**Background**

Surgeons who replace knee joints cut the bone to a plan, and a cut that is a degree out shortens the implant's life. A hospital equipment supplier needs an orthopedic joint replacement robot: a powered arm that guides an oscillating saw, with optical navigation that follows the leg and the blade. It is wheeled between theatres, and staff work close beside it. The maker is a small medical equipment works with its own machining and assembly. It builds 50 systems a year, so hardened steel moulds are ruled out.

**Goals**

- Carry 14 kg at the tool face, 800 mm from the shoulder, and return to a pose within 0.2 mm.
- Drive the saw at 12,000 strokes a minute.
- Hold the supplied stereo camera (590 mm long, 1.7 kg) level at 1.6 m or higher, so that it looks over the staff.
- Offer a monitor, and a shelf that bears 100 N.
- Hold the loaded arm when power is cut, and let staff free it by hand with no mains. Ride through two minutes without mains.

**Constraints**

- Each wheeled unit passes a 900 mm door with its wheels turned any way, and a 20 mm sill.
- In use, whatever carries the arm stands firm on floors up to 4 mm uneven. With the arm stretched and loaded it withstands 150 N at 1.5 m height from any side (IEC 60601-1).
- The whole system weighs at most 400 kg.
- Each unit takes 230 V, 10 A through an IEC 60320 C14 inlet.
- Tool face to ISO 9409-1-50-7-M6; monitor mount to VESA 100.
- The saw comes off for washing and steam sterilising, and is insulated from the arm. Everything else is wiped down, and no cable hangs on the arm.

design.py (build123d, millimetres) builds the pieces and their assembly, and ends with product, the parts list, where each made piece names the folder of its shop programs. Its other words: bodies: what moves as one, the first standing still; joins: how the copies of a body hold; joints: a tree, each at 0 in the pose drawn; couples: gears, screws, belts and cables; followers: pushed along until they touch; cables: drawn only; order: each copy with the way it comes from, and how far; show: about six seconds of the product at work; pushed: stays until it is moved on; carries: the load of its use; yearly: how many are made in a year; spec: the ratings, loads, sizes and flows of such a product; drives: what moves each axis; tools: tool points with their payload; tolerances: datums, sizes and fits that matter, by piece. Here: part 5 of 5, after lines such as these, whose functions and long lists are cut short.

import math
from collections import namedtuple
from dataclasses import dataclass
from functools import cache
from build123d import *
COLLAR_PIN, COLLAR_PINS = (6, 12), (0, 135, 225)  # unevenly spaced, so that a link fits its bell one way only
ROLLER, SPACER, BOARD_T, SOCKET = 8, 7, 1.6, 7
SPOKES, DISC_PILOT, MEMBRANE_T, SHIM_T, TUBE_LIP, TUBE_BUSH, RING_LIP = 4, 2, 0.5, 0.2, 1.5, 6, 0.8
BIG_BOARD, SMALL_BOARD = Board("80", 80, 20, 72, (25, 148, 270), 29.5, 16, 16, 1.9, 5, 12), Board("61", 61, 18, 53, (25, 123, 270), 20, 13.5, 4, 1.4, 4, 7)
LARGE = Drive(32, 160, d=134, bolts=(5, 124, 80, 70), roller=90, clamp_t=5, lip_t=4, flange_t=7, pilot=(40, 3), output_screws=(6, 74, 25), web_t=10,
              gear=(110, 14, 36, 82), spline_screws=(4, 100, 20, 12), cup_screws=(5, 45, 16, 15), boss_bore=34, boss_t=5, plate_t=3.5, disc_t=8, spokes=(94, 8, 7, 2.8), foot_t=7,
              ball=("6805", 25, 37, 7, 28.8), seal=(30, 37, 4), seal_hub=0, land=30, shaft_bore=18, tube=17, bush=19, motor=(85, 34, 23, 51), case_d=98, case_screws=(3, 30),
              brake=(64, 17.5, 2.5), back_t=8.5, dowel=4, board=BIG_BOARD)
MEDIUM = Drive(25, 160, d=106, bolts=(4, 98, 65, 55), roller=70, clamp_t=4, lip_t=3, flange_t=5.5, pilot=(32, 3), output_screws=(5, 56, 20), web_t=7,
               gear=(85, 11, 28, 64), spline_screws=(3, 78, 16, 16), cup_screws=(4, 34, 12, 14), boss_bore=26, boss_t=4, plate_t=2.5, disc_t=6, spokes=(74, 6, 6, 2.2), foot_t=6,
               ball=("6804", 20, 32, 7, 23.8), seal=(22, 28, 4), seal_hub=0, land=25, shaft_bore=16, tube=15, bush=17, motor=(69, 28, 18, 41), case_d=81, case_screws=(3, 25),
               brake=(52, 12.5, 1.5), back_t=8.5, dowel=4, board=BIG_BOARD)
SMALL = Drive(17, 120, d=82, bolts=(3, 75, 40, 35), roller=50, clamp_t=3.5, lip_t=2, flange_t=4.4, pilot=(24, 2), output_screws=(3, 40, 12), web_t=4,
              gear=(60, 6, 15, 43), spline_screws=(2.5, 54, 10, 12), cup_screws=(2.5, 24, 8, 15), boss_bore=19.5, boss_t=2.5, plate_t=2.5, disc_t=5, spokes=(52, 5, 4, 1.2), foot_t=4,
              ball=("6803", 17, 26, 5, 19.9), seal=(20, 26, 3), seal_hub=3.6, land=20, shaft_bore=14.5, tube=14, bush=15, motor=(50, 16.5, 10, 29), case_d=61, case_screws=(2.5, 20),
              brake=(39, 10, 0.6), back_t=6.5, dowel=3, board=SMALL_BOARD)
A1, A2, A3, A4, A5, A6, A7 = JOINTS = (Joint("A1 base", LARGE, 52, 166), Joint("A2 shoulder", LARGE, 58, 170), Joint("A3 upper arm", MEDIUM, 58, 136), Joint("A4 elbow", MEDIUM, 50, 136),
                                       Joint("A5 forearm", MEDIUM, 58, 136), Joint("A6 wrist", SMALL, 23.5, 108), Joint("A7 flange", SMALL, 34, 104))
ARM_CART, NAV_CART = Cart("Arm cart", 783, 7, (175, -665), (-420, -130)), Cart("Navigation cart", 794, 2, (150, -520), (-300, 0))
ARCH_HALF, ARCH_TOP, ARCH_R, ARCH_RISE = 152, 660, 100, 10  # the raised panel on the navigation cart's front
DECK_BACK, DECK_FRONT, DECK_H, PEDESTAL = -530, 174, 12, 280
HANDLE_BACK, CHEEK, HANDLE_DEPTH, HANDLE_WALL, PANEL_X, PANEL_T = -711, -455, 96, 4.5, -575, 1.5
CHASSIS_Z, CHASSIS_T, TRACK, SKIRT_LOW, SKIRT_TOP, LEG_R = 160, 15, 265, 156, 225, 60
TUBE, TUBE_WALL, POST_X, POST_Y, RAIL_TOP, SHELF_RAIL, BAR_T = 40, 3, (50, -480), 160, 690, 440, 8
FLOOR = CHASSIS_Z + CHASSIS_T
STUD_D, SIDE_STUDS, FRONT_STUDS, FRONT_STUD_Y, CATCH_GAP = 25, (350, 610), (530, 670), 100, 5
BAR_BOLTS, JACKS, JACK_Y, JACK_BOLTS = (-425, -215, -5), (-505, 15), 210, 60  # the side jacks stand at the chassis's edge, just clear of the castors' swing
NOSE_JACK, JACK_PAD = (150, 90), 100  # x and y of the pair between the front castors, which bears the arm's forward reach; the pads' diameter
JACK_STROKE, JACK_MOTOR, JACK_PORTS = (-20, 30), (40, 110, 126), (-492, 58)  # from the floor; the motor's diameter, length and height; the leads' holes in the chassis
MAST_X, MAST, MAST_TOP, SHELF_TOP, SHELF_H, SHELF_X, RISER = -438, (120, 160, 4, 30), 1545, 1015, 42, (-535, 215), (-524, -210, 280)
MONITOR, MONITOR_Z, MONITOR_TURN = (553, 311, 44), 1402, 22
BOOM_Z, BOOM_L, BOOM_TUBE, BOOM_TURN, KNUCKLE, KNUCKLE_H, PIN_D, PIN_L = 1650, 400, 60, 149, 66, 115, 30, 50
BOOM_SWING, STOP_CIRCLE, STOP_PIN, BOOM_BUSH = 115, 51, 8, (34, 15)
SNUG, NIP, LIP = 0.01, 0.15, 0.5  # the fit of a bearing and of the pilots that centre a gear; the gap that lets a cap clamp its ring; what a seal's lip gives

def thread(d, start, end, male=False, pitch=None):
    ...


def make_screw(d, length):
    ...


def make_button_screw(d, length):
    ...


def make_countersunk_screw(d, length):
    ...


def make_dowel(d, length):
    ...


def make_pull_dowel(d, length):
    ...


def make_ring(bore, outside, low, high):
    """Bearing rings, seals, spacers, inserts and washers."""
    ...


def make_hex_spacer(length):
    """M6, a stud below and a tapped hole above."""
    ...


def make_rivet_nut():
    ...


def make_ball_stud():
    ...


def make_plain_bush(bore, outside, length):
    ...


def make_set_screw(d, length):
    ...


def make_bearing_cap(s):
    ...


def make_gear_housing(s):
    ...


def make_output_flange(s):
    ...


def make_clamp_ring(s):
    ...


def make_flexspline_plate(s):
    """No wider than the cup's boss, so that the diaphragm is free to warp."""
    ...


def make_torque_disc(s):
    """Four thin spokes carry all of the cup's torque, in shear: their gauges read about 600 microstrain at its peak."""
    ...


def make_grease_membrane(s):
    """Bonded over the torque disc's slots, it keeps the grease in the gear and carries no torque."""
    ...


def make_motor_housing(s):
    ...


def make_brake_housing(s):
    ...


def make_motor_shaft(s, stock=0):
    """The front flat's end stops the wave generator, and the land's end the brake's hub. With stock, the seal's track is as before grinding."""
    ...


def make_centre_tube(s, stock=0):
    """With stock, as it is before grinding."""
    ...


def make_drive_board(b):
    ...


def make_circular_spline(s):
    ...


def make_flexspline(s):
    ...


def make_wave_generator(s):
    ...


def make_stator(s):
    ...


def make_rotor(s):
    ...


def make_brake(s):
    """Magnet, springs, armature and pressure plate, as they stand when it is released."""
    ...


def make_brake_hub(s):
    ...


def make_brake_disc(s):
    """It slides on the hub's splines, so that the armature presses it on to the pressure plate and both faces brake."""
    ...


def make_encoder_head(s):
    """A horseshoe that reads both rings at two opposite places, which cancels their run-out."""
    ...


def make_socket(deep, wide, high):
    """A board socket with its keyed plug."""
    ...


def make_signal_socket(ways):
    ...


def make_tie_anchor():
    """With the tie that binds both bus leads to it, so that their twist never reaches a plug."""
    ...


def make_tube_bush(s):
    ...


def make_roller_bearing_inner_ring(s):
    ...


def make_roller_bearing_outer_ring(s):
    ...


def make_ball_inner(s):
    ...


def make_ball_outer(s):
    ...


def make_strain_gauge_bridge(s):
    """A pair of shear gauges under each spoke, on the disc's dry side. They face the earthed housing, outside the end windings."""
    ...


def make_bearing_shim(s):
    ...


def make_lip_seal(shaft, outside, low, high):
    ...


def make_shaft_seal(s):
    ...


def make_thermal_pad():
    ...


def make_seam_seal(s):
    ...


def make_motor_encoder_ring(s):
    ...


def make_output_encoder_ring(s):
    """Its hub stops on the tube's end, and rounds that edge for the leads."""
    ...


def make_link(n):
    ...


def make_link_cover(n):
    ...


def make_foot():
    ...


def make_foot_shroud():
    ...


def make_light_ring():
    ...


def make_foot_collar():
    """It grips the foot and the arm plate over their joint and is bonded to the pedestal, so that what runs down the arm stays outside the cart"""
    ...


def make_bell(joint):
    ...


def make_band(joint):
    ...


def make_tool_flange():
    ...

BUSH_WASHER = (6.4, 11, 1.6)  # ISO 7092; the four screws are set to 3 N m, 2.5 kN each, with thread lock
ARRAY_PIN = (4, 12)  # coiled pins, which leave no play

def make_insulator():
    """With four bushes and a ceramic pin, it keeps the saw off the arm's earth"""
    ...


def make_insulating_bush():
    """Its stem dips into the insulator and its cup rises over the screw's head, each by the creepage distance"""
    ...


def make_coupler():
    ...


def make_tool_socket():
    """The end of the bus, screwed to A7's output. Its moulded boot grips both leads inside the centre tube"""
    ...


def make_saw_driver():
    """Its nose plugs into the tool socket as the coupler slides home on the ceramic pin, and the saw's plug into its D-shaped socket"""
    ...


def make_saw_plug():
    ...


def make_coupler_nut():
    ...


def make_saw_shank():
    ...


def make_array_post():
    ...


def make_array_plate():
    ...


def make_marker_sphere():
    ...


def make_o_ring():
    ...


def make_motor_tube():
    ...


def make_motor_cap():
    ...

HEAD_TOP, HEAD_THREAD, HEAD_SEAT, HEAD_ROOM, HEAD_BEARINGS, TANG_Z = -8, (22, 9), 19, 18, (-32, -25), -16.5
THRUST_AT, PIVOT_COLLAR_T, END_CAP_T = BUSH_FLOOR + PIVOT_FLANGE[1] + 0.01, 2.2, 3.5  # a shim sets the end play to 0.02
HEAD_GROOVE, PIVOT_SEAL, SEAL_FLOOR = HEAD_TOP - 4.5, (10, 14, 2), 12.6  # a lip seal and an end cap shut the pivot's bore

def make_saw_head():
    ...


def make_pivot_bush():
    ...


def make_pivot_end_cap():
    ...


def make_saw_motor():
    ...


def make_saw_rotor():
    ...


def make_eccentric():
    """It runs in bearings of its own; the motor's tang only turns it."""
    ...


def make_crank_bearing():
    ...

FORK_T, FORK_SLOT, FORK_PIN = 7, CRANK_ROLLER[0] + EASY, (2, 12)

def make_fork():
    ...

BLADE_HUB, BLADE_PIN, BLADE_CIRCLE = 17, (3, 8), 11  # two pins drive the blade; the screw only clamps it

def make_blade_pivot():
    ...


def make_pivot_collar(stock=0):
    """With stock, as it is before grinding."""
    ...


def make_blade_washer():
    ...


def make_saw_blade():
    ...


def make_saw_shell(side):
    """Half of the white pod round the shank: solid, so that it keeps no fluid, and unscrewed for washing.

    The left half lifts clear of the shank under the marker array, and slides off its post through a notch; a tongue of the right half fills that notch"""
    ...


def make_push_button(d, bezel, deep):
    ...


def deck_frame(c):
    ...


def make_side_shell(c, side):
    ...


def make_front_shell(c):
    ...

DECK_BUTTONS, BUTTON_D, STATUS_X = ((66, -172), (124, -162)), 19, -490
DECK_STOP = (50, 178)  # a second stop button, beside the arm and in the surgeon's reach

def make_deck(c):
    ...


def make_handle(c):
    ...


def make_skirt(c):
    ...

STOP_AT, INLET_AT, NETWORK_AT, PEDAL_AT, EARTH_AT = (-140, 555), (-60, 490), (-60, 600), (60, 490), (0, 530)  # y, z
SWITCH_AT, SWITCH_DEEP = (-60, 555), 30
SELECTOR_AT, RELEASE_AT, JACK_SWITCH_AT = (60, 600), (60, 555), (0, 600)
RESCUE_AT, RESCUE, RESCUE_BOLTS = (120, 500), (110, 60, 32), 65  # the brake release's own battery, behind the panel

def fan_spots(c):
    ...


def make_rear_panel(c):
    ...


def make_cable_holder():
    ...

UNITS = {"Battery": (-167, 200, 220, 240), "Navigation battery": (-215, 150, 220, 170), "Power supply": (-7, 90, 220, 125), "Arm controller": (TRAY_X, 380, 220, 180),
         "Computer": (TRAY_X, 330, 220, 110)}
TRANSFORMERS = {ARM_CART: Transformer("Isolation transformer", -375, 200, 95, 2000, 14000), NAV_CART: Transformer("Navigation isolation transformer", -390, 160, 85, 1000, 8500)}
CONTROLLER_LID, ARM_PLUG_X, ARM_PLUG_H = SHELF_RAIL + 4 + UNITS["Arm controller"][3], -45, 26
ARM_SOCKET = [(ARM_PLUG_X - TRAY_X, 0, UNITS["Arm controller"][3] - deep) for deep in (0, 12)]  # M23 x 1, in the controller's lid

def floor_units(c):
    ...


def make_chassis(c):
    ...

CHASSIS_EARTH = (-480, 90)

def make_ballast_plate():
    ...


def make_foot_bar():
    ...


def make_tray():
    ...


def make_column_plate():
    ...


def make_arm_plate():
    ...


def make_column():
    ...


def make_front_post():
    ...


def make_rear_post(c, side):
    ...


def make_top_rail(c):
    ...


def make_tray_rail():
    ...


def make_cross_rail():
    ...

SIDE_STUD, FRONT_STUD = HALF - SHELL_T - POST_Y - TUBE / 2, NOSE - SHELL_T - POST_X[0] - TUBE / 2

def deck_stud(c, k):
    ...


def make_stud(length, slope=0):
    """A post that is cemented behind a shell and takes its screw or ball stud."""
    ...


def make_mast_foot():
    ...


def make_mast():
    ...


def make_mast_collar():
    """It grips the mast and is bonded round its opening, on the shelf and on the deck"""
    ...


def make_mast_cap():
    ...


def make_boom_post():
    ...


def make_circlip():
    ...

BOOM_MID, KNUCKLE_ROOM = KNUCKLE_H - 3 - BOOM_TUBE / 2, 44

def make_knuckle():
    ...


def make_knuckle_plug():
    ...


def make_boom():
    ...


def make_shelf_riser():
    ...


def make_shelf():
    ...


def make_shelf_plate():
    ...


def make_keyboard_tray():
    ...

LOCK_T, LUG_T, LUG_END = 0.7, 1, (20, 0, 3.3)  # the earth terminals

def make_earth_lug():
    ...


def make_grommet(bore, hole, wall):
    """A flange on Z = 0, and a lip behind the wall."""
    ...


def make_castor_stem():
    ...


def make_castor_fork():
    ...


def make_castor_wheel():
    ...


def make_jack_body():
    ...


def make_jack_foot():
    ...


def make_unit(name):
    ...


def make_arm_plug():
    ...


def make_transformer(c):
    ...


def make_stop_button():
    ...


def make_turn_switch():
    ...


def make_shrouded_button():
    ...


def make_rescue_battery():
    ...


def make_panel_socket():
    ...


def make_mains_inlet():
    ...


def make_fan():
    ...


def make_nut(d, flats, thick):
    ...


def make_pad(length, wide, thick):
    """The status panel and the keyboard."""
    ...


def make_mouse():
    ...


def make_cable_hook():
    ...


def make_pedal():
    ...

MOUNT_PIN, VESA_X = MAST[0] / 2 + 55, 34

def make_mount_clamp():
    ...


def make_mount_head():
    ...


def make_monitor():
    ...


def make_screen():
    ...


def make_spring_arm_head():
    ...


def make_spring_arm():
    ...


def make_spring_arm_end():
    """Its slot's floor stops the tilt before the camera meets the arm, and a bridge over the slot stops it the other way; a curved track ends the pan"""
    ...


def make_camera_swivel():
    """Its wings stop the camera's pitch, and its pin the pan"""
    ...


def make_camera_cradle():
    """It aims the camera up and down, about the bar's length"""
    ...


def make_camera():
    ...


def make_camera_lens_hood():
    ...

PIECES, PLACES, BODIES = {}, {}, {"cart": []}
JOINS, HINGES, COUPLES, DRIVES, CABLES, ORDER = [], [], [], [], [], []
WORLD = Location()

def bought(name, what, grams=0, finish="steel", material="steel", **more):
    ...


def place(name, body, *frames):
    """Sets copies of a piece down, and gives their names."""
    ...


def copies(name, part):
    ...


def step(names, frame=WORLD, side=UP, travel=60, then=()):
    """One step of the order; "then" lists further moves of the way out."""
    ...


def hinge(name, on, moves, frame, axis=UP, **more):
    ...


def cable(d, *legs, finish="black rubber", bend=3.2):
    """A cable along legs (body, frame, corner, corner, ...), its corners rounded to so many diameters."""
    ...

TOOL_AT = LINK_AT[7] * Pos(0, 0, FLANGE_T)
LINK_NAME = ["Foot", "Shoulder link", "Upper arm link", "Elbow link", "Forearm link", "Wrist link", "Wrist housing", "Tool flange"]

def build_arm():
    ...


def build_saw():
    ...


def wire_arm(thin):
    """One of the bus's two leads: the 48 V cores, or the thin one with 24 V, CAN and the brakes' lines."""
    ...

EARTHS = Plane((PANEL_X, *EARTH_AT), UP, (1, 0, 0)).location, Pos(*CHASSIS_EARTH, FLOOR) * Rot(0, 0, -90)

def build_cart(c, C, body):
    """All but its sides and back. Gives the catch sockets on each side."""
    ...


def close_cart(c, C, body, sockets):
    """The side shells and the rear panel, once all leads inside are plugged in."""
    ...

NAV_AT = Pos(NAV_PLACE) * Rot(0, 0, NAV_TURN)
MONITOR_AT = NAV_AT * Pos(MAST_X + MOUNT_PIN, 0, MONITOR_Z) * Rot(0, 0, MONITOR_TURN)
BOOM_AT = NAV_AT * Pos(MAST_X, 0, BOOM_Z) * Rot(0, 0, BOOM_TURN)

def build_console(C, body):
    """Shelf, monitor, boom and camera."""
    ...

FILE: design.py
def wire_cart(c, C, body):
    run = lambda d, *points, **more: cable(d, (body, C, *points), **more)
    x, length, _, high = UNITS["Arm controller" if c is ARM_CART else "Computer"]
    back, front, lid = x - length / 2, x + length / 2, SHELF_RAIL + 4 + high
    ends = lambda name: [UNITS[name][0] + k * UNITS[name][1] / 2 for k in (-1, 1)]
    inlet, (y, z), toroid, (feed, outlet) = PANEL_X - PANEL_T + 48, INLET_AT, FLOOR + TRANSFORMERS[c].high, ends(floor_units(c)[0])
    run(8, (inlet, y, z), (-485, y, z), (-485, y, 320), (-430, -35, 310), (-430, -35, toroid))
    lug = lambda frame: (body, C * frame, Vector(LUG_END) + Vector(20, 0, 0), LUG_END)
    cable(3, (body, C, (inlet, y, z + 16), (-505, y, z + 16), (-505, EARTH_AT[0], 570)), lug(EARTHS[0]), finish="green plastic")
    cable(3, (body, C, (inlet, y + 8, z - 16), (-500, y + 8, z - 16), (-500, 50, 260), (CHASSIS_EARTH[0], 50, 220)), lug(EARTHS[1]), finish="green plastic")
    run(8, (-340, 0, toroid), (-340, 0, 310), (feed, 0, 310))
    run(4, (PANEL_X - PANEL_T + SWITCH_DEEP, *SWITCH_AT), (-468, *SWITCH_AT), (-468, -80, 335), (feed, -80, 335))
    run(6, (PANEL_X + 20.5, *NETWORK_AT), (-510, *NETWORK_AT), (-450, -30, 530), (back, -30, 530), finish="white plastic")
    for y, z in fan_spots(c):
        run(2.5, (PANEL_X + 25, y, z), (-520, y, z), (-520, y / 3 + 10, 462), (back, y / 3 + 10, 462))
    if c is NAV_CART:
        run(8, (outlet, 0, 280), (0, 0, 280), (0, 0, 500), (front, 0, 500))
        cable(7, (body, C, (-340, 12, lid), (-340, 12, 600), (MAST_X + 15, 12, 630), (MAST_X + 15, 12, 1200), (MAST_X + 15, 0, MONITOR_Z - 90), (MAST_X + MOUNT_PIN, 0, MONITOR_Z - 90)),
              ("monitor", MONITOR_AT, (VESA_X, 0, -90)))
        cable(6, (body, C, (-340, -12, lid), (-340, -12, 600), (MAST_X + 10, -12, 630), (MAST_X + 10, -12, 900), (MAST_X, 0, 1450), (MAST_X, 0, 1560)),
              ("boom", BOOM_AT, (0, 0, BOOM_MID), (BOOM_L, 0, BOOM_MID)), ("spring arm head", BOOM_AT, (BOOM_L, 0, PIN_L + 7)))
        run(9, (PANEL_X - 35.5, INLET_AT[0], INLET_AT[1] - 11), (-690, INLET_AT[0], INLET_AT[1] - 11), (-700, 0, 4.5), (-620, 420, 4.5), (-380, 450, 4.5), (-520, 580, 4.5), (-420, 680, 4.5), bend=5)
        return
    supply, behind, rescue = FLOOR + UNITS["Power supply"][3], PANEL_X - PANEL_T + SWITCH_DEEP, PANEL_X + RESCUE[2]
    run(8, (outlet, 0, 260), (ends("Power supply")[0], 0, 260))
    run(7, (2, -6, supply), (2, -6, 490), (front, -6, 490))
    run(5, (0, 7, supply), (0, 7, 470), (front, 7, 470))
    run(4, (behind, *JACK_SWITCH_AT), (back, *JACK_SWITCH_AT))
    (y, z), (side, low), high = RESCUE_AT, RELEASE_AT, SELECTOR_AT[1]
    run(3, (rescue, y, z), (-520, y, z), (-450, 95, z), (back, 95, z))
    run(3, (rescue, y, z + 40), (-520, y, z + 40), (-520, side, low - 4), (behind, side, low - 4))
    run(3, (behind, side, low + 4), (-525, side, low + 4), (-525, side, high - 4), (behind, side, high - 4))
    run(4, (behind, side, high + 4), (-525, side, high + 4), (-510, side, CONTROLLER_LID + 8), (ARM_PLUG_X, side, CONTROLLER_LID + 8), (ARM_PLUG_X, 14, CONTROLLER_LID + 8))
    run(4, (PANEL_X + 38.5, *STOP_AT), (-518, *STOP_AT), (-510, -95, STOP_AT[1]), (back, -95, STOP_AT[1]))
    run(5, (PANEL_X + 20.5, *PEDAL_AT), (back, *PEDAL_AT))
    (rear, fore), side_end, nose_end = JACKS, JACK_Y - JACK_MOTOR[1], NOSE_JACK[0] - JACK_MOTOR[1]
    for side in (1, -1):
        under = lambda *points: [(x, side * y, JACK_MOTOR[2]) for x, y in points]
        riser = lambda x, y: under((JACK_PORTS[1], y)) + [(JACK_PORTS[1], side * y, 380), (x, side * y, 415), (x, side * y, 515), (front, side * y, 515)]
        run(3.5, *under((rear, side_end), (rear, side_end - 20), (JACK_PORTS[0], 2)), (JACK_PORTS[0], side * 2, 476), (back, side * 2, 476))
        run(3.5, *under((fore, side_end), (fore, 2)), *riser(10, 2))
        run(3.5, *under((nose_end, NOSE_JACK[1]), (nose_end - 15, NOSE_JACK[1]), (nose_end - 15, 6)), *riser(8, 6))
    cable(4, (body, deck_frame(c), (*DECK_STOP, DECK_H - 40), (*DECK_STOP, -52)), (body, C, (-130, 110, 722), (-130, 80, 680), (-130, 80, lid)))
    for k, (x, y) in enumerate(DECK_BUTTONS):
        cable(3, (body, deck_frame(c), (x, y, DECK_H - 25), (x, y, -40)), (body, C, (105 + 10 * k, -60, 715), (105 + 10 * k, -50, 600 - 10 * k), (front, -50, 600 - 10 * k)))
    cable(3, (body, deck_frame(c), (STATUS_X, 0, DECK_H), (STATUS_X, 0, -15)), (body, C, (-380, 0, 740), (-380, 0, lid)))
    y, z = INLET_AT
    run(12, (PANEL_X - 35.5, y, z - 11), (-660, y, z - 14), (-900, 480, 150), (-1000, 890, 6), (-1150, 1200, 6), bend=5)
    run(6, (PANEL_X - 33.5, *PEDAL_AT), (-635, *PEDAL_AT), (-620, 290, 480), (-380, 430, 3), (-150, 480, 3), (410, 560, 3), (560, 180, 3), (478, 98, 3), bend=4)
    cable(7, (body, C, (PANEL_X - 33.5, *NETWORK_AT), (-660, NETWORK_AT[0], NETWORK_AT[1] - 3), (-930, 700, 150), (-1030, 1160, 3.5), (-700, 1500, 3.5)),
          ("navigation cart", NAV_AT, (-500, -700, 3.5), (-760, -200, 3.5), (-720, *NETWORK_AT), (PANEL_X - 33.5, *NETWORK_AT)), finish="white plastic", bend=8)


def build():
    sockets = build_cart(ARM_CART, WORLD, "cart")
    build_arm()
    # A1's leads are plugged into its board on the bench, and hang through the column to this plug.
    plug = bought("Arm plug", "keyed M23 plug, two poles 30 A and five signal poles, with a side entry for the brake release's lead", 90, "nickel", "brass", threads=[thread(23, (0, 0, 0), (0, 0, -10), True, 1)])
    PIECES["Arm controller"]["threads"] = [thread(23, *ARM_SOCKET, False, 1)]
    ORDER.append(step(place(plug, "cart", Pos(ARM_PLUG_X, 0, CONTROLLER_LID)), travel=12, then=[(-385, 0, 0), (0, 0, -60), (-350, 0, 0)]))
    close_cart(ARM_CART, WORLD, "cart", sockets)
    build_saw()
    ORDER.append(step(place(bought("Foot pedal", "medical enabling foot switch, two channels", 1400, "#8a8f92 plastic", "PA6"), "cart", Pos(400, 20, 0) * Rot(0, 0, 45))))  # it lies free at its cable's end
    hinge("navigation cart", "cart", "navigation cart", NAV_AT, (-1, 0, 0), type="slide", range=[0, 300], loose=True)  # it stands free, and is wheeled any way
    close_cart(NAV_CART, NAV_AT, "navigation cart", build_cart(NAV_CART, NAV_AT, "navigation cart"))
    build_console(NAV_AT, "navigation cart")
    wire_arm(thin=False)
    wire_arm(thin=True)
    wire_cart(ARM_CART, WORLD, "cart")
    wire_cart(NAV_CART, NAV_AT, "navigation cart")


build()

if __name__ == "__main__":
    assembly = Compound(children=[
        *copies("Arm cart chassis", make_chassis(ARM_CART)),  # Arm cart chassis
        *copies("Castor stem", make_castor_stem()),  # Castor stem
        *copies("Castor fork", make_castor_fork()),  # Castor fork
        *copies("Castor wheel", make_castor_wheel()),  # Castor wheel
        *copies("Jack body", make_jack_body()),  # Jack body
        *copies("Jack spindle", make_jack_foot()),  # Jack spindle
        *copies("Screw M8x20", make_screw(8, 20)),  # Screw M8x20
        *copies("Chassis grommet", make_grommet(18, 24, CHASSIS_T)),  # Chassis grommet
        *copies("Isolation transformer", make_transformer(ARM_CART)),  # Isolation transformer
        *copies("Screw M8x80", make_screw(8, 80)),  # Screw M8x80
        *copies("Battery", make_unit("Battery")),  # Battery
        *copies("Screw M6x10", make_screw(6, 10)),  # Screw M6x10
        *copies("Power supply", make_unit("Power supply")),  # Power supply
        *copies("Lock washer M6", make_ring(6.4, 11, 0, LOCK_T)),  # Lock washer M6
        *copies("Skirt washer", make_ring(6.4, 18, 0, 1.6)),  # Skirt washer
        *copies("Earth lug", make_earth_lug()),  # Earth lug
        *copies("Hex spacer M6x50", make_hex_spacer(50)),  # Hex spacer M6x50
        *copies("Arm cart skirt", make_skirt(ARM_CART)),  # Arm cart skirt
        *copies("Button screw M6x12", make_button_screw(6, 12)),  # Button screw M6x12
        *copies("Foot bar", make_foot_bar()),  # Foot bar
        *copies("Front post", make_front_post()),  # Front post
        *copies("Arm cart right rear post", make_rear_post(ARM_CART, -1)),  # Arm cart right rear post
        *copies("Arm cart left rear post", make_rear_post(ARM_CART, 1)),  # Arm cart left rear post
        *copies("Tray rail", make_tray_rail()),  # Tray rail
        *copies("Arm cart top rail", make_top_rail(ARM_CART)),  # Arm cart top rail
        *copies("Cross rail", make_cross_rail()),  # Cross rail
        *copies("Catch socket", make_grommet(5.4, 12, TUBE_WALL)),  # Catch socket
        *copies("Rivet nut M6", make_rivet_nut()),  # Rivet nut M6
        *copies("Column plate", make_column_plate()),  # Column plate
        *copies("Column", make_column()),  # Column
        *copies("Arm plate", make_arm_plate()),  # Arm plate
        *copies("Dowel 6x16", make_dowel(6, 16)),  # Dowel 6x16
        *copies("Screw M10x20", make_screw(10, 20)),  # Screw M10x20
        *copies("Tray", make_tray()),  # Tray
        *copies("Grommet", make_grommet(28, 32, 4)),  # Grommet
        *copies("Arm controller", make_unit("Arm controller")),  # Arm controller
        *copies("Screw M6x16", make_screw(6, 16)),  # Screw M6x16
        *copies("Front stud", make_stud(FRONT_STUD)),  # Front stud
        *copies("Arm cart front shell", make_front_shell(ARM_CART)),  # Arm cart front shell
        *copies("Arm cart handle", make_handle(ARM_CART)),  # Arm cart handle
        *copies("Screw M8x16", make_screw(8, 16)),  # Screw M8x16
        *copies("Arm cart rear deck stud", make_stud(*deck_stud(ARM_CART, 0))),  # Arm cart rear deck stud
        *copies("Arm cart front deck stud", make_stud(*deck_stud(ARM_CART, 1))),  # Arm cart front deck stud
        *copies("Arm cart deck", make_deck(ARM_CART)),  # Arm cart deck
        *copies("Deck button", make_push_button(BUTTON_D, 22, 25)),  # Deck button
        *copies("Panel nut M19", make_nut(19, 22, 4)),  # Panel nut M19
        *copies("Status panel", make_pad(44, 130, 1)),  # Status panel
        *copies("Side stud", make_stud(SIDE_STUD)),  # Side stud
        *copies("Catch stud", make_stud(SIDE_STUD - CATCH_GAP)),  # Catch stud
        *copies("Ball stud", make_ball_stud()),  # Ball stud
        *copies("Arm cart left shell", make_side_shell(ARM_CART, 1)),  # Arm cart left shell
        *copies("Arm cart right shell", make_side_shell(ARM_CART, -1)),  # Arm cart right shell
        *copies("Hex spacer M6x75", make_hex_spacer(75)),  # Hex spacer M6x75
        *copies("Arm cart rear panel", make_rear_panel(ARM_CART)),  # Arm cart rear panel
        *copies("Mains inlet", make_mains_inlet()),  # Mains inlet
        *copies("Screw M3x6", make_screw(3, 6)),  # Screw M3x6
        *copies("Network socket", make_panel_socket()),  # Network socket
        *copies("Power switch", make_push_button(22, 26, SWITCH_DEEP)),  # Power switch
        *copies("Panel nut M22", make_nut(22, 26, 4)),  # Panel nut M22
        *copies("Nut M6", make_nut(6, 10, 5.2)),  # Nut M6
        *copies("Fan", make_fan()),  # Fan
        *copies("Screw M4x10", make_screw(4, 10)),  # Screw M4x10
        *copies("Emergency stop button", make_stop_button()),  # Emergency stop button
        *copies("Pedal socket", make_panel_socket()),  # Pedal socket
        *copies("Axis selector", make_turn_switch()),  # Axis selector
        *copies("Brake release button", make_shrouded_button()),  # Brake release button
        *copies("Jack switch", make_turn_switch()),  # Jack switch
        *copies("Rescue battery", make_rescue_battery()),  # Rescue battery
        *copies("Foot", make_foot()),  # Foot
        *copies("Foot collar", make_foot_collar()),  # Foot collar
        *copies("Shoulder link", make_link(1)),  # Shoulder link
        *copies("Upper arm link", make_link(2)),  # Upper arm link
        *copies("Elbow link", make_link(3)),  # Elbow link
        *copies("Forearm link", make_link(4)),  # Forearm link
        *copies("Wrist link", make_link(5)),  # Wrist link
        *copies("Wrist housing", make_link(6)),  # Wrist housing
        *copies("Tool flange", make_tool_flange()),  # Tool flange
        *copies("Screw M10x40", make_screw(10, 40)),  # Screw M10x40
        *copies("Light ring", make_light_ring()),  # Light ring
        *copies("Bearing cap 32", make_bearing_cap(LARGE)),  # Bearing cap 32
        *copies("Gear housing 32", make_gear_housing(LARGE)),  # Gear housing 32
        *copies("Roller bearing outer ring 32", make_roller_bearing_outer_ring(LARGE)),  # Roller bearing outer ring 32
        *copies("Roller bearing inner ring 32", make_roller_bearing_inner_ring(LARGE)),  # Roller bearing inner ring 32
        *copies("Output flange 32", make_output_flange(LARGE)),  # Output flange 32
        *copies("Clamp ring 32", make_clamp_ring(LARGE)),  # Clamp ring 32
        *copies("Centre tube 32", make_centre_tube(LARGE)),  # Centre tube 32
        *copies("Circular spline 32", make_circular_spline(LARGE)),  # Circular spline 32
        *copies("Flexspline 32", make_flexspline(LARGE)),  # Flexspline 32
        *copies("Wave generator 32", make_wave_generator(LARGE)),  # Wave generator 32
        *copies("Flexspline plate 32", make_flexspline_plate(LARGE)),  # Flexspline plate 32
        *copies("Torque disc 32", make_torque_disc(LARGE)),  # Torque disc 32
        *copies("Strain gauge bridge 32", make_strain_gauge_bridge(LARGE)),  # Strain gauge bridge 32
        *copies("Shaft seal 32", make_shaft_seal(LARGE)),  # Shaft seal 32
        *copies("Motor housing 32", make_motor_housing(LARGE)),  # Motor housing 32
        *copies("Brake housing 32", make_brake_housing(LARGE)),  # Brake housing 32
        *copies("Stator 32", make_stator(LARGE)),  # Stator 32
        *copies("Rotor 32", make_rotor(LARGE)),  # Rotor 32
        *copies("Motor shaft 32", make_motor_shaft(LARGE)),  # Motor shaft 32
        *copies("Tube bush 32", make_tube_bush(LARGE)),  # Tube bush 32
        *copies("Bearing 6805 inner ring", make_ball_inner(LARGE)),  # Bearing 6805 inner ring
        *copies("Bearing 6805 outer ring", make_ball_outer(LARGE)),  # Bearing 6805 outer ring
        *copies("Brake 32", make_brake(LARGE)),  # Brake 32
        *copies("Brake disc 32", make_brake_disc(LARGE)),  # Brake disc 32
        *copies("Brake hub 32", make_brake_hub(LARGE)),  # Brake hub 32
        *copies("Bearing shim 32", make_bearing_shim(LARGE)),  # Bearing shim 32
        *copies("Grease membrane 32", make_grease_membrane(LARGE)),  # Grease membrane 32

        *copies("Motor encoder ring 32", make_motor_encoder_ring(LARGE)),  # Motor encoder ring 32
        *copies("Output encoder ring 32", make_output_encoder_ring(LARGE)),  # Output encoder ring 32
        *copies("Encoder head 32", make_encoder_head(LARGE)),  # Encoder head 32
        *copies("Board spacer", make_ring(2.7, 5, 0, SPACER)),  # Board spacer
        *copies("Drive board 80", make_drive_board(BIG_BOARD)),  # Drive board 80
        *copies("Bus socket", make_socket(SOCKET, 10, 5)),  # Bus socket
        *copies("Lead socket", make_socket(5, 10, 5)),  # Lead socket
        *copies("Signal socket 2", make_signal_socket(2)),  # Signal socket 2
        *copies("Signal socket 4", make_signal_socket(4)),  # Signal socket 4
        *copies("Signal socket 6", make_signal_socket(6)),  # Signal socket 6
        *copies("Signal socket 7", make_signal_socket(7)),  # Signal socket 7
        *copies("Signal socket 12", make_signal_socket(12)),  # Signal socket 12
        *copies("Tie anchor", make_tie_anchor()),  # Tie anchor
        *copies("Thermal pad", make_thermal_pad()),  # Thermal pad
        *copies("Screw M2x6", make_screw(2, 6)),  # Screw M2x6
        *copies("Dowel 4x16", make_dowel(4, 16)),  # Dowel 4x16
        *copies("Screw M4x20", make_screw(4, 20)),  # Screw M4x20
        *copies("Screw M5x16", make_screw(5, 16)),  # Screw M5x16
        *copies("Screw M3x30", make_screw(3, 30)),  # Screw M3x30
        *copies("Screw M5x70", make_screw(5, 70)),  # Screw M5x70
        *copies("Screw M2.5x12", make_screw(2.5, 12)),  # Screw M2.5x12
        *copies("Dowel 4x8", make_dowel(4, 8)),  # Dowel 4x8
        *copies("Screw M5x80", make_screw(5, 80)),  # Screw M5x80
        *copies("Bell 32", make_bell(A1)),  # Bell 32
        *copies("Seam seal 32", make_seam_seal(LARGE)),  # Seam seal 32
        *copies("Screw M6x25", make_screw(6, 25)),  # Screw M6x25
        *copies("Joint band 32", make_band(A1)),  # Joint band 32
        *copies("Collar dowel", make_pull_dowel(*COLLAR_PIN)),  # Collar dowel
        *copies("Countersunk screw M5x12", make_countersunk_screw(5, 12)),  # Countersunk screw M5x12
        *copies("Bearing cap 25", make_bearing_cap(MEDIUM)),  # Bearing cap 25
        *copies("Gear housing 25", make_gear_housing(MEDIUM)),  # Gear housing 25
        *copies("Roller bearing outer ring 25", make_roller_bearing_outer_ring(MEDIUM)),  # Roller bearing outer ring 25
        *copies("Roller bearing inner ring 25", make_roller_bearing_inner_ring(MEDIUM)),  # Roller bearing inner ring 25
        *copies("Output flange 25", make_output_flange(MEDIUM)),  # Output flange 25
        *copies("Clamp ring 25", make_clamp_ring(MEDIUM)),  # Clamp ring 25
        *copies("Centre tube 25", make_centre_tube(MEDIUM)),  # Centre tube 25
        *copies("Circular spline 25", make_circular_spline(MEDIUM)),  # Circular spline 25
        *copies("Flexspline 25", make_flexspline(MEDIUM)),  # Flexspline 25
        *copies("Wave generator 25", make_wave_generator(MEDIUM)),  # Wave generator 25
        *copies("Flexspline plate 25", make_flexspline_plate(MEDIUM)),  # Flexspline plate 25
        *copies("Torque disc 25", make_torque_disc(MEDIUM)),  # Torque disc 25
        *copies("Strain gauge bridge 25", make_strain_gauge_bridge(MEDIUM)),  # Strain gauge bridge 25
        *copies("Shaft seal 25", make_shaft_seal(MEDIUM)),  # Shaft seal 25
        *copies("Motor housing 25", make_motor_housing(MEDIUM)),  # Motor housing 25
        *copies("Brake housing 25", make_brake_housing(MEDIUM)),  # Brake housing 25
        *copies("Stator 25", make_stator(MEDIUM)),  # Stator 25
        *copies("Rotor 25", make_rotor(MEDIUM)),  # Rotor 25
        *copies("Motor shaft 25", make_motor_shaft(MEDIUM)),  # Motor shaft 25
        *copies("Tube bush 25", make_tube_bush(MEDIUM)),  # Tube bush 25
        *copies("Bearing 6804 inner ring", make_ball_inner(MEDIUM)),  # Bearing 6804 inner ring
        *copies("Bearing 6804 outer ring", make_ball_outer(MEDIUM)),  # Bearing 6804 outer ring
        *copies("Brake 25", make_brake(MEDIUM)),  # Brake 25
        *copies("Brake disc 25", make_brake_disc(MEDIUM)),  # Brake disc 25
        *copies("Brake hub 25", make_brake_hub(MEDIUM)),  # Brake hub 25
        *copies("Bearing shim 25", make_bearing_shim(MEDIUM)),  # Bearing shim 25
        *copies("Grease membrane 25", make_grease_membrane(MEDIUM)),  # Grease membrane 25
        *copies("Motor encoder ring 25", make_motor_encoder_ring(MEDIUM)),  # Motor encoder ring 25
        *copies("Output encoder ring 25", make_output_encoder_ring(MEDIUM)),  # Output encoder ring 25
        *copies("Encoder head 25", make_encoder_head(MEDIUM)),  # Encoder head 25
        *copies("Screw M3x16", make_screw(3, 16)),  # Screw M3x16
        *copies("Screw M4x12", make_screw(4, 12)),  # Screw M4x12
        *copies("Screw M3x25", make_screw(3, 25)),  # Screw M3x25
        *copies("Screw M4x55", make_screw(4, 55)),  # Screw M4x55
        *copies("Screw M4x65", make_screw(4, 65)),  # Screw M4x65
        *copies("Bell 25", make_bell(A3)),  # Bell 25
        *copies("Seam seal 25", make_seam_seal(MEDIUM)),  # Seam seal 25
        *copies("Screw M5x20", make_screw(5, 20)),  # Screw M5x20
        *copies("Joint band 25", make_band(A3)),  # Joint band 25
        *copies("Bearing cap 17", make_bearing_cap(SMALL)),  # Bearing cap 17
        *copies("Gear housing 17", make_gear_housing(SMALL)),  # Gear housing 17
        *copies("Roller bearing outer ring 17", make_roller_bearing_outer_ring(SMALL)),  # Roller bearing outer ring 17
        *copies("Roller bearing inner ring 17", make_roller_bearing_inner_ring(SMALL)),  # Roller bearing inner ring 17
        *copies("Output flange 17", make_output_flange(SMALL)),  # Output flange 17
        *copies("Clamp ring 17", make_clamp_ring(SMALL)),  # Clamp ring 17
        *copies("Centre tube 17", make_centre_tube(SMALL)),  # Centre tube 17
        *copies("Circular spline 17", make_circular_spline(SMALL)),  # Circular spline 17
        *copies("Flexspline 17", make_flexspline(SMALL)),  # Flexspline 17
        *copies("Wave generator 17", make_wave_generator(SMALL)),  # Wave generator 17
        *copies("Flexspline plate 17", make_flexspline_plate(SMALL)),  # Flexspline plate 17
        *copies("Torque disc 17", make_torque_disc(SMALL)),  # Torque disc 17
        *copies("Strain gauge bridge 17", make_strain_gauge_bridge(SMALL)),  # Strain gauge bridge 17
        *copies("Shaft seal 17", make_shaft_seal(SMALL)),  # Shaft seal 17
        *copies("Motor housing 17", make_motor_housing(SMALL)),  # Motor housing 17
        *copies("Brake housing 17", make_brake_housing(SMALL)),  # Brake housing 17
        *copies("Stator 17", make_stator(SMALL)),  # Stator 17
        *copies("Rotor 17", make_rotor(SMALL)),  # Rotor 17
        *copies("Motor shaft 17", make_motor_shaft(SMALL)),  # Motor shaft 17
        *copies("Tube bush 17", make_tube_bush(SMALL)),  # Tube bush 17
        *copies("Bearing 6803 inner ring", make_ball_inner(SMALL)),  # Bearing 6803 inner ring
        *copies("Bearing 6803 outer ring", make_ball_outer(SMALL)),  # Bearing 6803 outer ring
        *copies("Brake 17", make_brake(SMALL)),  # Brake 17
        *copies("Brake disc 17", make_brake_disc(SMALL)),  # Brake disc 17
        *copies("Brake hub 17", make_brake_hub(SMALL)),  # Brake hub 17
        *copies("Bearing shim 17", make_bearing_shim(SMALL)),  # Bearing shim 17
        *copies("Grease membrane 17", make_grease_membrane(SMALL)),  # Grease membrane 17
        *copies("Motor encoder ring 17", make_motor_encoder_ring(SMALL)),  # Motor encoder ring 17
        *copies("Output encoder ring 17", make_output_encoder_ring(SMALL)),  # Output encoder ring 17
        *copies("Encoder head 17", make_encoder_head(SMALL)),  # Encoder head 17
        *copies("Drive board 61", make_drive_board(SMALL_BOARD)),  # Drive board 61
        *copies("Dowel 3x12", make_dowel(3, 12)),  # Dowel 3x12
        *copies("Screw M2.5x8", make_screw(2.5, 8)),  # Screw M2.5x8
        *copies("Screw M2.5x10", make_screw(2.5, 10)),  # Screw M2.5x10
        *copies("Screw M3x8", make_screw(3, 8)),  # Screw M3x8
        *copies("Screw M2.5x20", make_screw(2.5, 20)),  # Screw M2.5x20
        *copies("Screw M3x35", make_screw(3, 35)),  # Screw M3x35
        *copies("Dowel 3x6", make_dowel(3, 6)),  # Dowel 3x6
        *copies("Screw M3x40", make_screw(3, 40)),  # Screw M3x40
        *copies("Seam seal 17", make_seam_seal(SMALL)),  # Seam seal 17
        *copies("Screw M3x12", make_screw(3, 12)),  # Screw M3x12
        *copies("Wrist housing cover", make_link_cover(6)),  # Wrist housing cover
        *copies("Shoulder cover", make_link_cover(1)),  # Shoulder cover
        *copies("Upper arm cover", make_link_cover(2)),  # Upper arm cover
        *copies("Elbow cover", make_link_cover(3)),  # Elbow cover
        *copies("Forearm cover", make_link_cover(4)),  # Forearm cover
        *copies("Wrist cover", make_link_cover(5)),  # Wrist cover
        *copies("Foot shroud", make_foot_shroud()),  # Foot shroud
        *copies("Button screw M4x12", make_button_screw(4, 12)),  # Button screw M4x12
        *copies("Arm plug", make_arm_plug()),  # Arm plug
        *copies("Insulator", make_insulator()),  # Insulator
        *copies("Insulating bush", make_insulating_bush()),  # Insulating bush
        *copies("Ceramic pin", make_dowel(6, 18)),  # Ceramic pin
        *copies("Coupler", make_coupler()),  # Coupler
        *copies("Saw driver", make_saw_driver()),  # Saw driver
        *copies("Saw plug", make_saw_plug()),  # Saw plug
        *copies("Coupler nut", make_coupler_nut()),  # Coupler nut
        *copies("Saw shank", make_saw_shank()),  # Saw shank
        *copies("Motor tube", make_motor_tube()),  # Motor tube
        *copies("Motor cap", make_motor_cap()),  # Motor cap
        *copies("Saw head", make_saw_head()),  # Saw head
        *copies("Saw motor", make_saw_motor()),  # Saw motor
        *copies("Saw motor rotor", make_saw_rotor()),  # Saw motor rotor
        *copies("Eccentric", make_eccentric()),  # Eccentric
        *copies("Bearing 6800 inner ring", make_ring(10, 12.9, 0, 5)),  # Bearing 6800 inner ring
        *copies("Bearing 6800 outer ring", make_ring(13, HEAD_SEAT, 0, 5)),  # Bearing 6800 outer ring
        *copies("Crank bearing", make_crank_bearing()),  # Crank bearing
        *copies("Pivot bush", make_pivot_bush()),  # Pivot bush
        *copies("Pivot shim", make_ring(3.1, 5.9, THRUST_AT - SHIM_T, THRUST_AT)),  # Pivot shim
        *copies("Pivot collar", make_pivot_collar()),  # Pivot collar
        *copies("Pivot seal", make_lip_seal(PIVOT_SEAL[0], PIVOT_SEAL[1] + 0.2, SEAL_FLOOR, SEAL_FLOOR + PIVOT_SEAL[2])),  # Pivot seal
        *copies("Pivot end cap", make_pivot_end_cap()),  # Pivot end cap
        *copies("Saw O-ring", make_o_ring()),  # Saw O-ring
        *copies("Fork", make_fork()),  # Fork
        *copies("Blade pivot", make_blade_pivot()),  # Blade pivot
        *copies("Fork pin", make_dowel(*FORK_PIN)),  # Fork pin
        *copies("Blade pin", make_dowel(*BLADE_PIN)),  # Blade pin
        *copies("Saw blade", make_saw_blade()),  # Saw blade
        *copies("Blade washer", make_blade_washer()),  # Blade washer
        *copies("Trigger button", make_push_button(12, 16, 14)),  # Trigger button
        *copies("Dowel 3x5", make_dowel(3, 5)),  # Dowel 3x5
        *copies("Dowel 4x6", make_dowel(4, 6)),  # Dowel 4x6
        *copies("Screw M2.5x4", make_screw(2.5, 4)),  # Screw M2.5x4
        *copies("Screw M3x10", make_screw(3, 10)),  # Screw M3x10
        *copies("Countersunk screw M3x8", make_countersunk_screw(3, 8)),  # Countersunk screw M3x8
        *copies("Bush washer", make_ring(*BUSH_WASHER[:2], 0, BUSH_WASHER[2])),  # Bush washer
        *copies("Tool socket", make_tool_socket()),  # Tool socket
        *copies("Saw shell left", make_saw_shell(1)),  # Saw shell left
        *copies("Saw shell right", make_saw_shell(-1)),  # Saw shell right
        *copies("Array post", make_array_post()),  # Array post
        *copies("Array plate", make_array_plate()),  # Array plate
        *copies("Marker sphere", make_marker_sphere()),  # Marker sphere
        *copies("Array pin", make_dowel(*ARRAY_PIN)),  # Array pin
        *copies("Screw M5x55", make_screw(5, 55)),  # Screw M5x55
        *copies("Screw M5x10", make_screw(5, 10)),  # Screw M5x10
        *copies("Foot pedal", make_pedal()),  # Foot pedal
        *copies("Navigation cart chassis", make_chassis(NAV_CART)),  # Navigation cart chassis
        *copies("Ballast plate", make_ballast_plate()),  # Ballast plate
        *copies("Screw M8x70", make_screw(8, 70)),  # Screw M8x70
        *copies("Navigation isolation transformer", make_transformer(NAV_CART)),  # Navigation isolation transformer
        *copies("Navigation battery", make_unit("Navigation battery")),  # Navigation battery
        *copies("Navigation cart skirt", make_skirt(NAV_CART)),  # Navigation cart skirt
        *copies("Navigation cart right rear post", make_rear_post(NAV_CART, -1)),  # Navigation cart right rear post
        *copies("Navigation cart left rear post", make_rear_post(NAV_CART, 1)),  # Navigation cart left rear post
        *copies("Navigation cart top rail", make_top_rail(NAV_CART)),  # Navigation cart top rail
        *copies("Computer", make_unit("Computer")),  # Computer
        *copies("Arch stud", make_stud(FRONT_STUD + ARCH_RISE)),  # Arch stud
        *copies("Navigation cart front shell", make_front_shell(NAV_CART)),  # Navigation cart front shell
        *copies("Mast foot", make_mast_foot()),  # Mast foot
        *copies("Mast", make_mast()),  # Mast
        *copies("Mast cap", make_mast_cap()),  # Mast cap
        *copies("Boom post", make_boom_post()),  # Boom post
        *copies("Stop pin", make_dowel(STOP_PIN, 30)),  # Stop pin
        *copies("Navigation cart handle", make_handle(NAV_CART)),  # Navigation cart handle
        *copies("Navigation cart rear deck stud", make_stud(*deck_stud(NAV_CART, 0))),  # Navigation cart rear deck stud
        *copies("Navigation cart front deck stud", make_stud(*deck_stud(NAV_CART, 1))),  # Navigation cart front deck stud
        *copies("Navigation cart deck", make_deck(NAV_CART)),  # Navigation cart deck
        *copies("Navigation cart left shell", make_side_shell(NAV_CART, 1)),  # Navigation cart left shell
        *copies("Navigation cart right shell", make_side_shell(NAV_CART, -1)),  # Navigation cart right shell
        *copies("Navigation cart rear panel", make_rear_panel(NAV_CART)),  # Navigation cart rear panel
        *copies("Cable holder", make_cable_holder()),  # Cable holder
        *copies("Mast collar", make_mast_collar()),  # Mast collar
        *copies("Shelf riser", make_shelf_riser()),  # Shelf riser
        *copies("Shelf plate", make_shelf_plate()),  # Shelf plate
        *copies("Shelf", make_shelf()),  # Shelf
        *copies("Keyboard", make_pad(135, 360, 12)),  # Keyboard
        *copies("Mouse", make_mouse()),  # Mouse
        *copies("Keyboard tray", make_keyboard_tray()),  # Keyboard tray
        *copies("Screw M4x8", make_screw(4, 8)),  # Screw M4x8
        *copies("Cable hook", make_cable_hook()),  # Cable hook
        *copies("Button screw M6x20", make_button_screw(6, 20)),  # Button screw M6x20
        *copies("Countersunk screw M6x16", make_countersunk_screw(6, 16)),  # Countersunk screw M6x16
        *copies("Mast grommet", make_grommet(15, 20, MAST[2])),  # Mast grommet
        *copies("Countersunk screw M6x40", make_countersunk_screw(6, 40)),  # Countersunk screw M6x40
        *copies("Monitor mount clamp", make_mount_clamp()),  # Monitor mount clamp
        *copies("Monitor mount head", make_mount_head()),  # Monitor mount head
        *copies("Monitor", make_monitor()),  # Monitor
        *copies("Monitor screen", make_screen()),  # Monitor screen
        *copies("Boom knuckle", make_knuckle()),  # Boom knuckle
        *copies("Boom", make_boom()),  # Boom
        *copies("Thrust washer", make_ring(PIN_D + 0.2, 42, -1, 0)),  # Thrust washer
        *copies("Boom bush", make_plain_bush(PIN_D, BOOM_BUSH[0] + 0.08, BOOM_BUSH[1])),  # Boom bush
        *copies("Circlip", make_circlip()),  # Circlip
        *copies("Brake screw", make_set_screw(8, 16)),  # Brake screw
        *copies("Knuckle plug", make_knuckle_plug()),  # Knuckle plug
        *copies("Spring arm head", make_spring_arm_head()),  # Spring arm head
        *copies("Spring arm", make_spring_arm()),  # Spring arm
        *copies("Spring arm end", make_spring_arm_end()),  # Spring arm end
        *copies("Camera swivel", make_camera_swivel()),  # Camera swivel
        *copies("Camera cradle", make_camera_cradle()),  # Camera cradle
        *copies("Tracking camera", make_camera()),  # Tracking camera
        *copies("Camera lens hood", make_camera_lens_hood()),  # Camera lens hood
    ])

product = {
    "name": "Knee replacement surgical robot: seven-axis arm with oscillating saw on a cart, and navigation cart",
    "yearly": 50,
    "pieces": PIECES,
    "bodies": BODIES,
    "joins": JOINS,
    "joints": HINGES,
    "couples": COUPLES,
    "followers": [{"joint": "saw blade", "between": ["Fork-1", "Crank bearing-1"], "pushed": True}],
    "drives": DRIVES,
    "tolerances": {**{f"{name} {s.size}": {"features": [{"at": [d / 2, 0, s.z_disc - DISC_PILOT / 2], "size": fit}]}
                      for s in (LARGE, MEDIUM, SMALL) for name, d, fit in (("Gear housing", s.room, "H6"), ("Torque disc", s.room - SNUG, "h6"))},
                   "together": [["Saw shank", "Motor tube"]] + [[f"Bell {JOINTS[n - 1].drive.size}", LINK_NAME[n]] for n in (1, 3, 5)]},
    "tools": [{"on": "Tool flange-1", "at": list(TOOL_AT.position), "payload_kg": 14}],
    # 230 V, 10 A: inlet with filter, fuses and switch > isolation transformer > battery-backed supply > power supply (arm cart) or computer (navigation cart).
    #   With both its rails full the power supply draws 1330 W, of the 1600 W that the arm cart's backup gives, for three minutes; with the charger 1500 W, of the transformer's 2000 VA.
    #   The power switch in each rear panel reaches that supply's remote-off input: it stops the inverter and opens the output, so that the cart is dead and the battery stays charged.
    #   Earth runs from each inlet to a screw of its own in the rear panel and in the chassis.
    # 48 V, 21 A: power supply > the controller's 20 A breaker and contactors > arm plug > drive boards A1 to A7 and the saw driver in a chain, on 30 A plugs.
    #   Peak phase currents are 16 A at A1 and A2, 14 A at A3 to A5, 4 A at A6 and A7, and 11 A at the saw. The bus carries only their power: about 7 A with every axis stalled at
    #   its peak torque, 13 A for A2 at rated torque and full speed, 14 A for the saw at its peak with the arm feeding. The controller slows a move that would ask over 20 A, or take the tool face over 1 m/s.
    #   The bus is loose, finely stranded PTFE cores without a sheath (2.5 mm2, from A5 on 1.5 mm2), which wind round each other in each centre tube and are tied down at every plug.
    # 24 V, 8 A: power supply > controller, and from there in three branches.
    #   Never switched: fans, deck buttons, status panel, the rescue battery's charger, and through a 1 A fuse and the thin bus lead, with CAN, the logic of every board and of the
    #   saw driver. Encoders and torque sensors so read on through any stop.
    #   Brake rail: both channels of the safety relay in series > 1 A fuse and diode > thin bus lead > every brake's coil. Nothing on a board feeds it from the 48 V.
    #   The brakes pull in one by one at 0.22 A each, and are held at half that.
    #   Jacks, 1.5 A each: both channels of the safety relay in series > outputs that run only while the key switch is held, with the arm parked and the saw uncoupled.
    #   Three side jacks (4.5 A), the fourth (1.5 A) and the nose pair (3 A) run in turn, never together; each jack has its own lead and output.
    # Each drive board: bridge > three motor leads; brake rail > coil > brake switch > ground; 3.3 V from the 24 V > encoder head and strain gauge bridge, each on its own plug.
    # Tool socket > saw driver, in the coupler > saw plug > three motor leads, the Hall lead and the trigger's two leads.
    # Both stop buttons and the pedal reach the safety relay on two channels. Letting go of the pedal stops saw and axes under power, and standstill is watched.
    #   A stop button cuts the jacks at once and has the controller slow arm and saw within 0.25 s; at 0.3 s the relay's timed contacts cut the 48 V and the brake rail,
    #   whatever a processor does. Motion at standstill cuts all three at once. The open contactors load the arm's bus with 0.5 Ohm.
    #   One deck button, held, frees the arm for guiding by hand; the other resets a stop.
    # Brake release, with no mains, controller or processor: rescue battery > both poles of the held release button > arm plug. One pole feeds the brake rail; the other passes
    #   through the axis selector to that axis's release line, which closes a second brake switch on its board. One axis is free at a time; its motor, on the 0.5 Ohm, lets
    #   A2 sink at under 10 degrees a second with the saw.
    # Computer > monitor (24 V and video) and camera (PoE, through mast, boom and the wired spring arm). Ethernet joins the two carts.
    "cables": CABLES,
    "order": ORDER,
    "show": [{"move": {A1.name: 35, A2.name: -20, A3.name: 25, A4.name: -25, A5.name: -40, A6.name: 45, A7.name: 60}, "seconds": 1.5},
             {"move": {A1.name: 0, A2.name: 4, A3.name: 0, A4.name: 2, A5.name: 0, A6.name: -6, A7.name: 0}, "seconds": 1.5},
             {"move": {A2.name: 6, A4.name: 9, A6.name: -15, "saw motor": 2880}, "seconds": 2, "steady": True},
             {"move": {A2.name: 0, A4.name: 0, A6.name: 0}, "seconds": 1}],
    "carries": [{"on": ["Shelf-1"], "newtons": 100}],
    "spec": {"grams": 350000, "volts": 230, "watts": 1500},  # the mass is an estimate: arm 32 kg, arm cart with arm 215 kg, navigation cart with ballast 135 kg; as drawn 379 kg
}
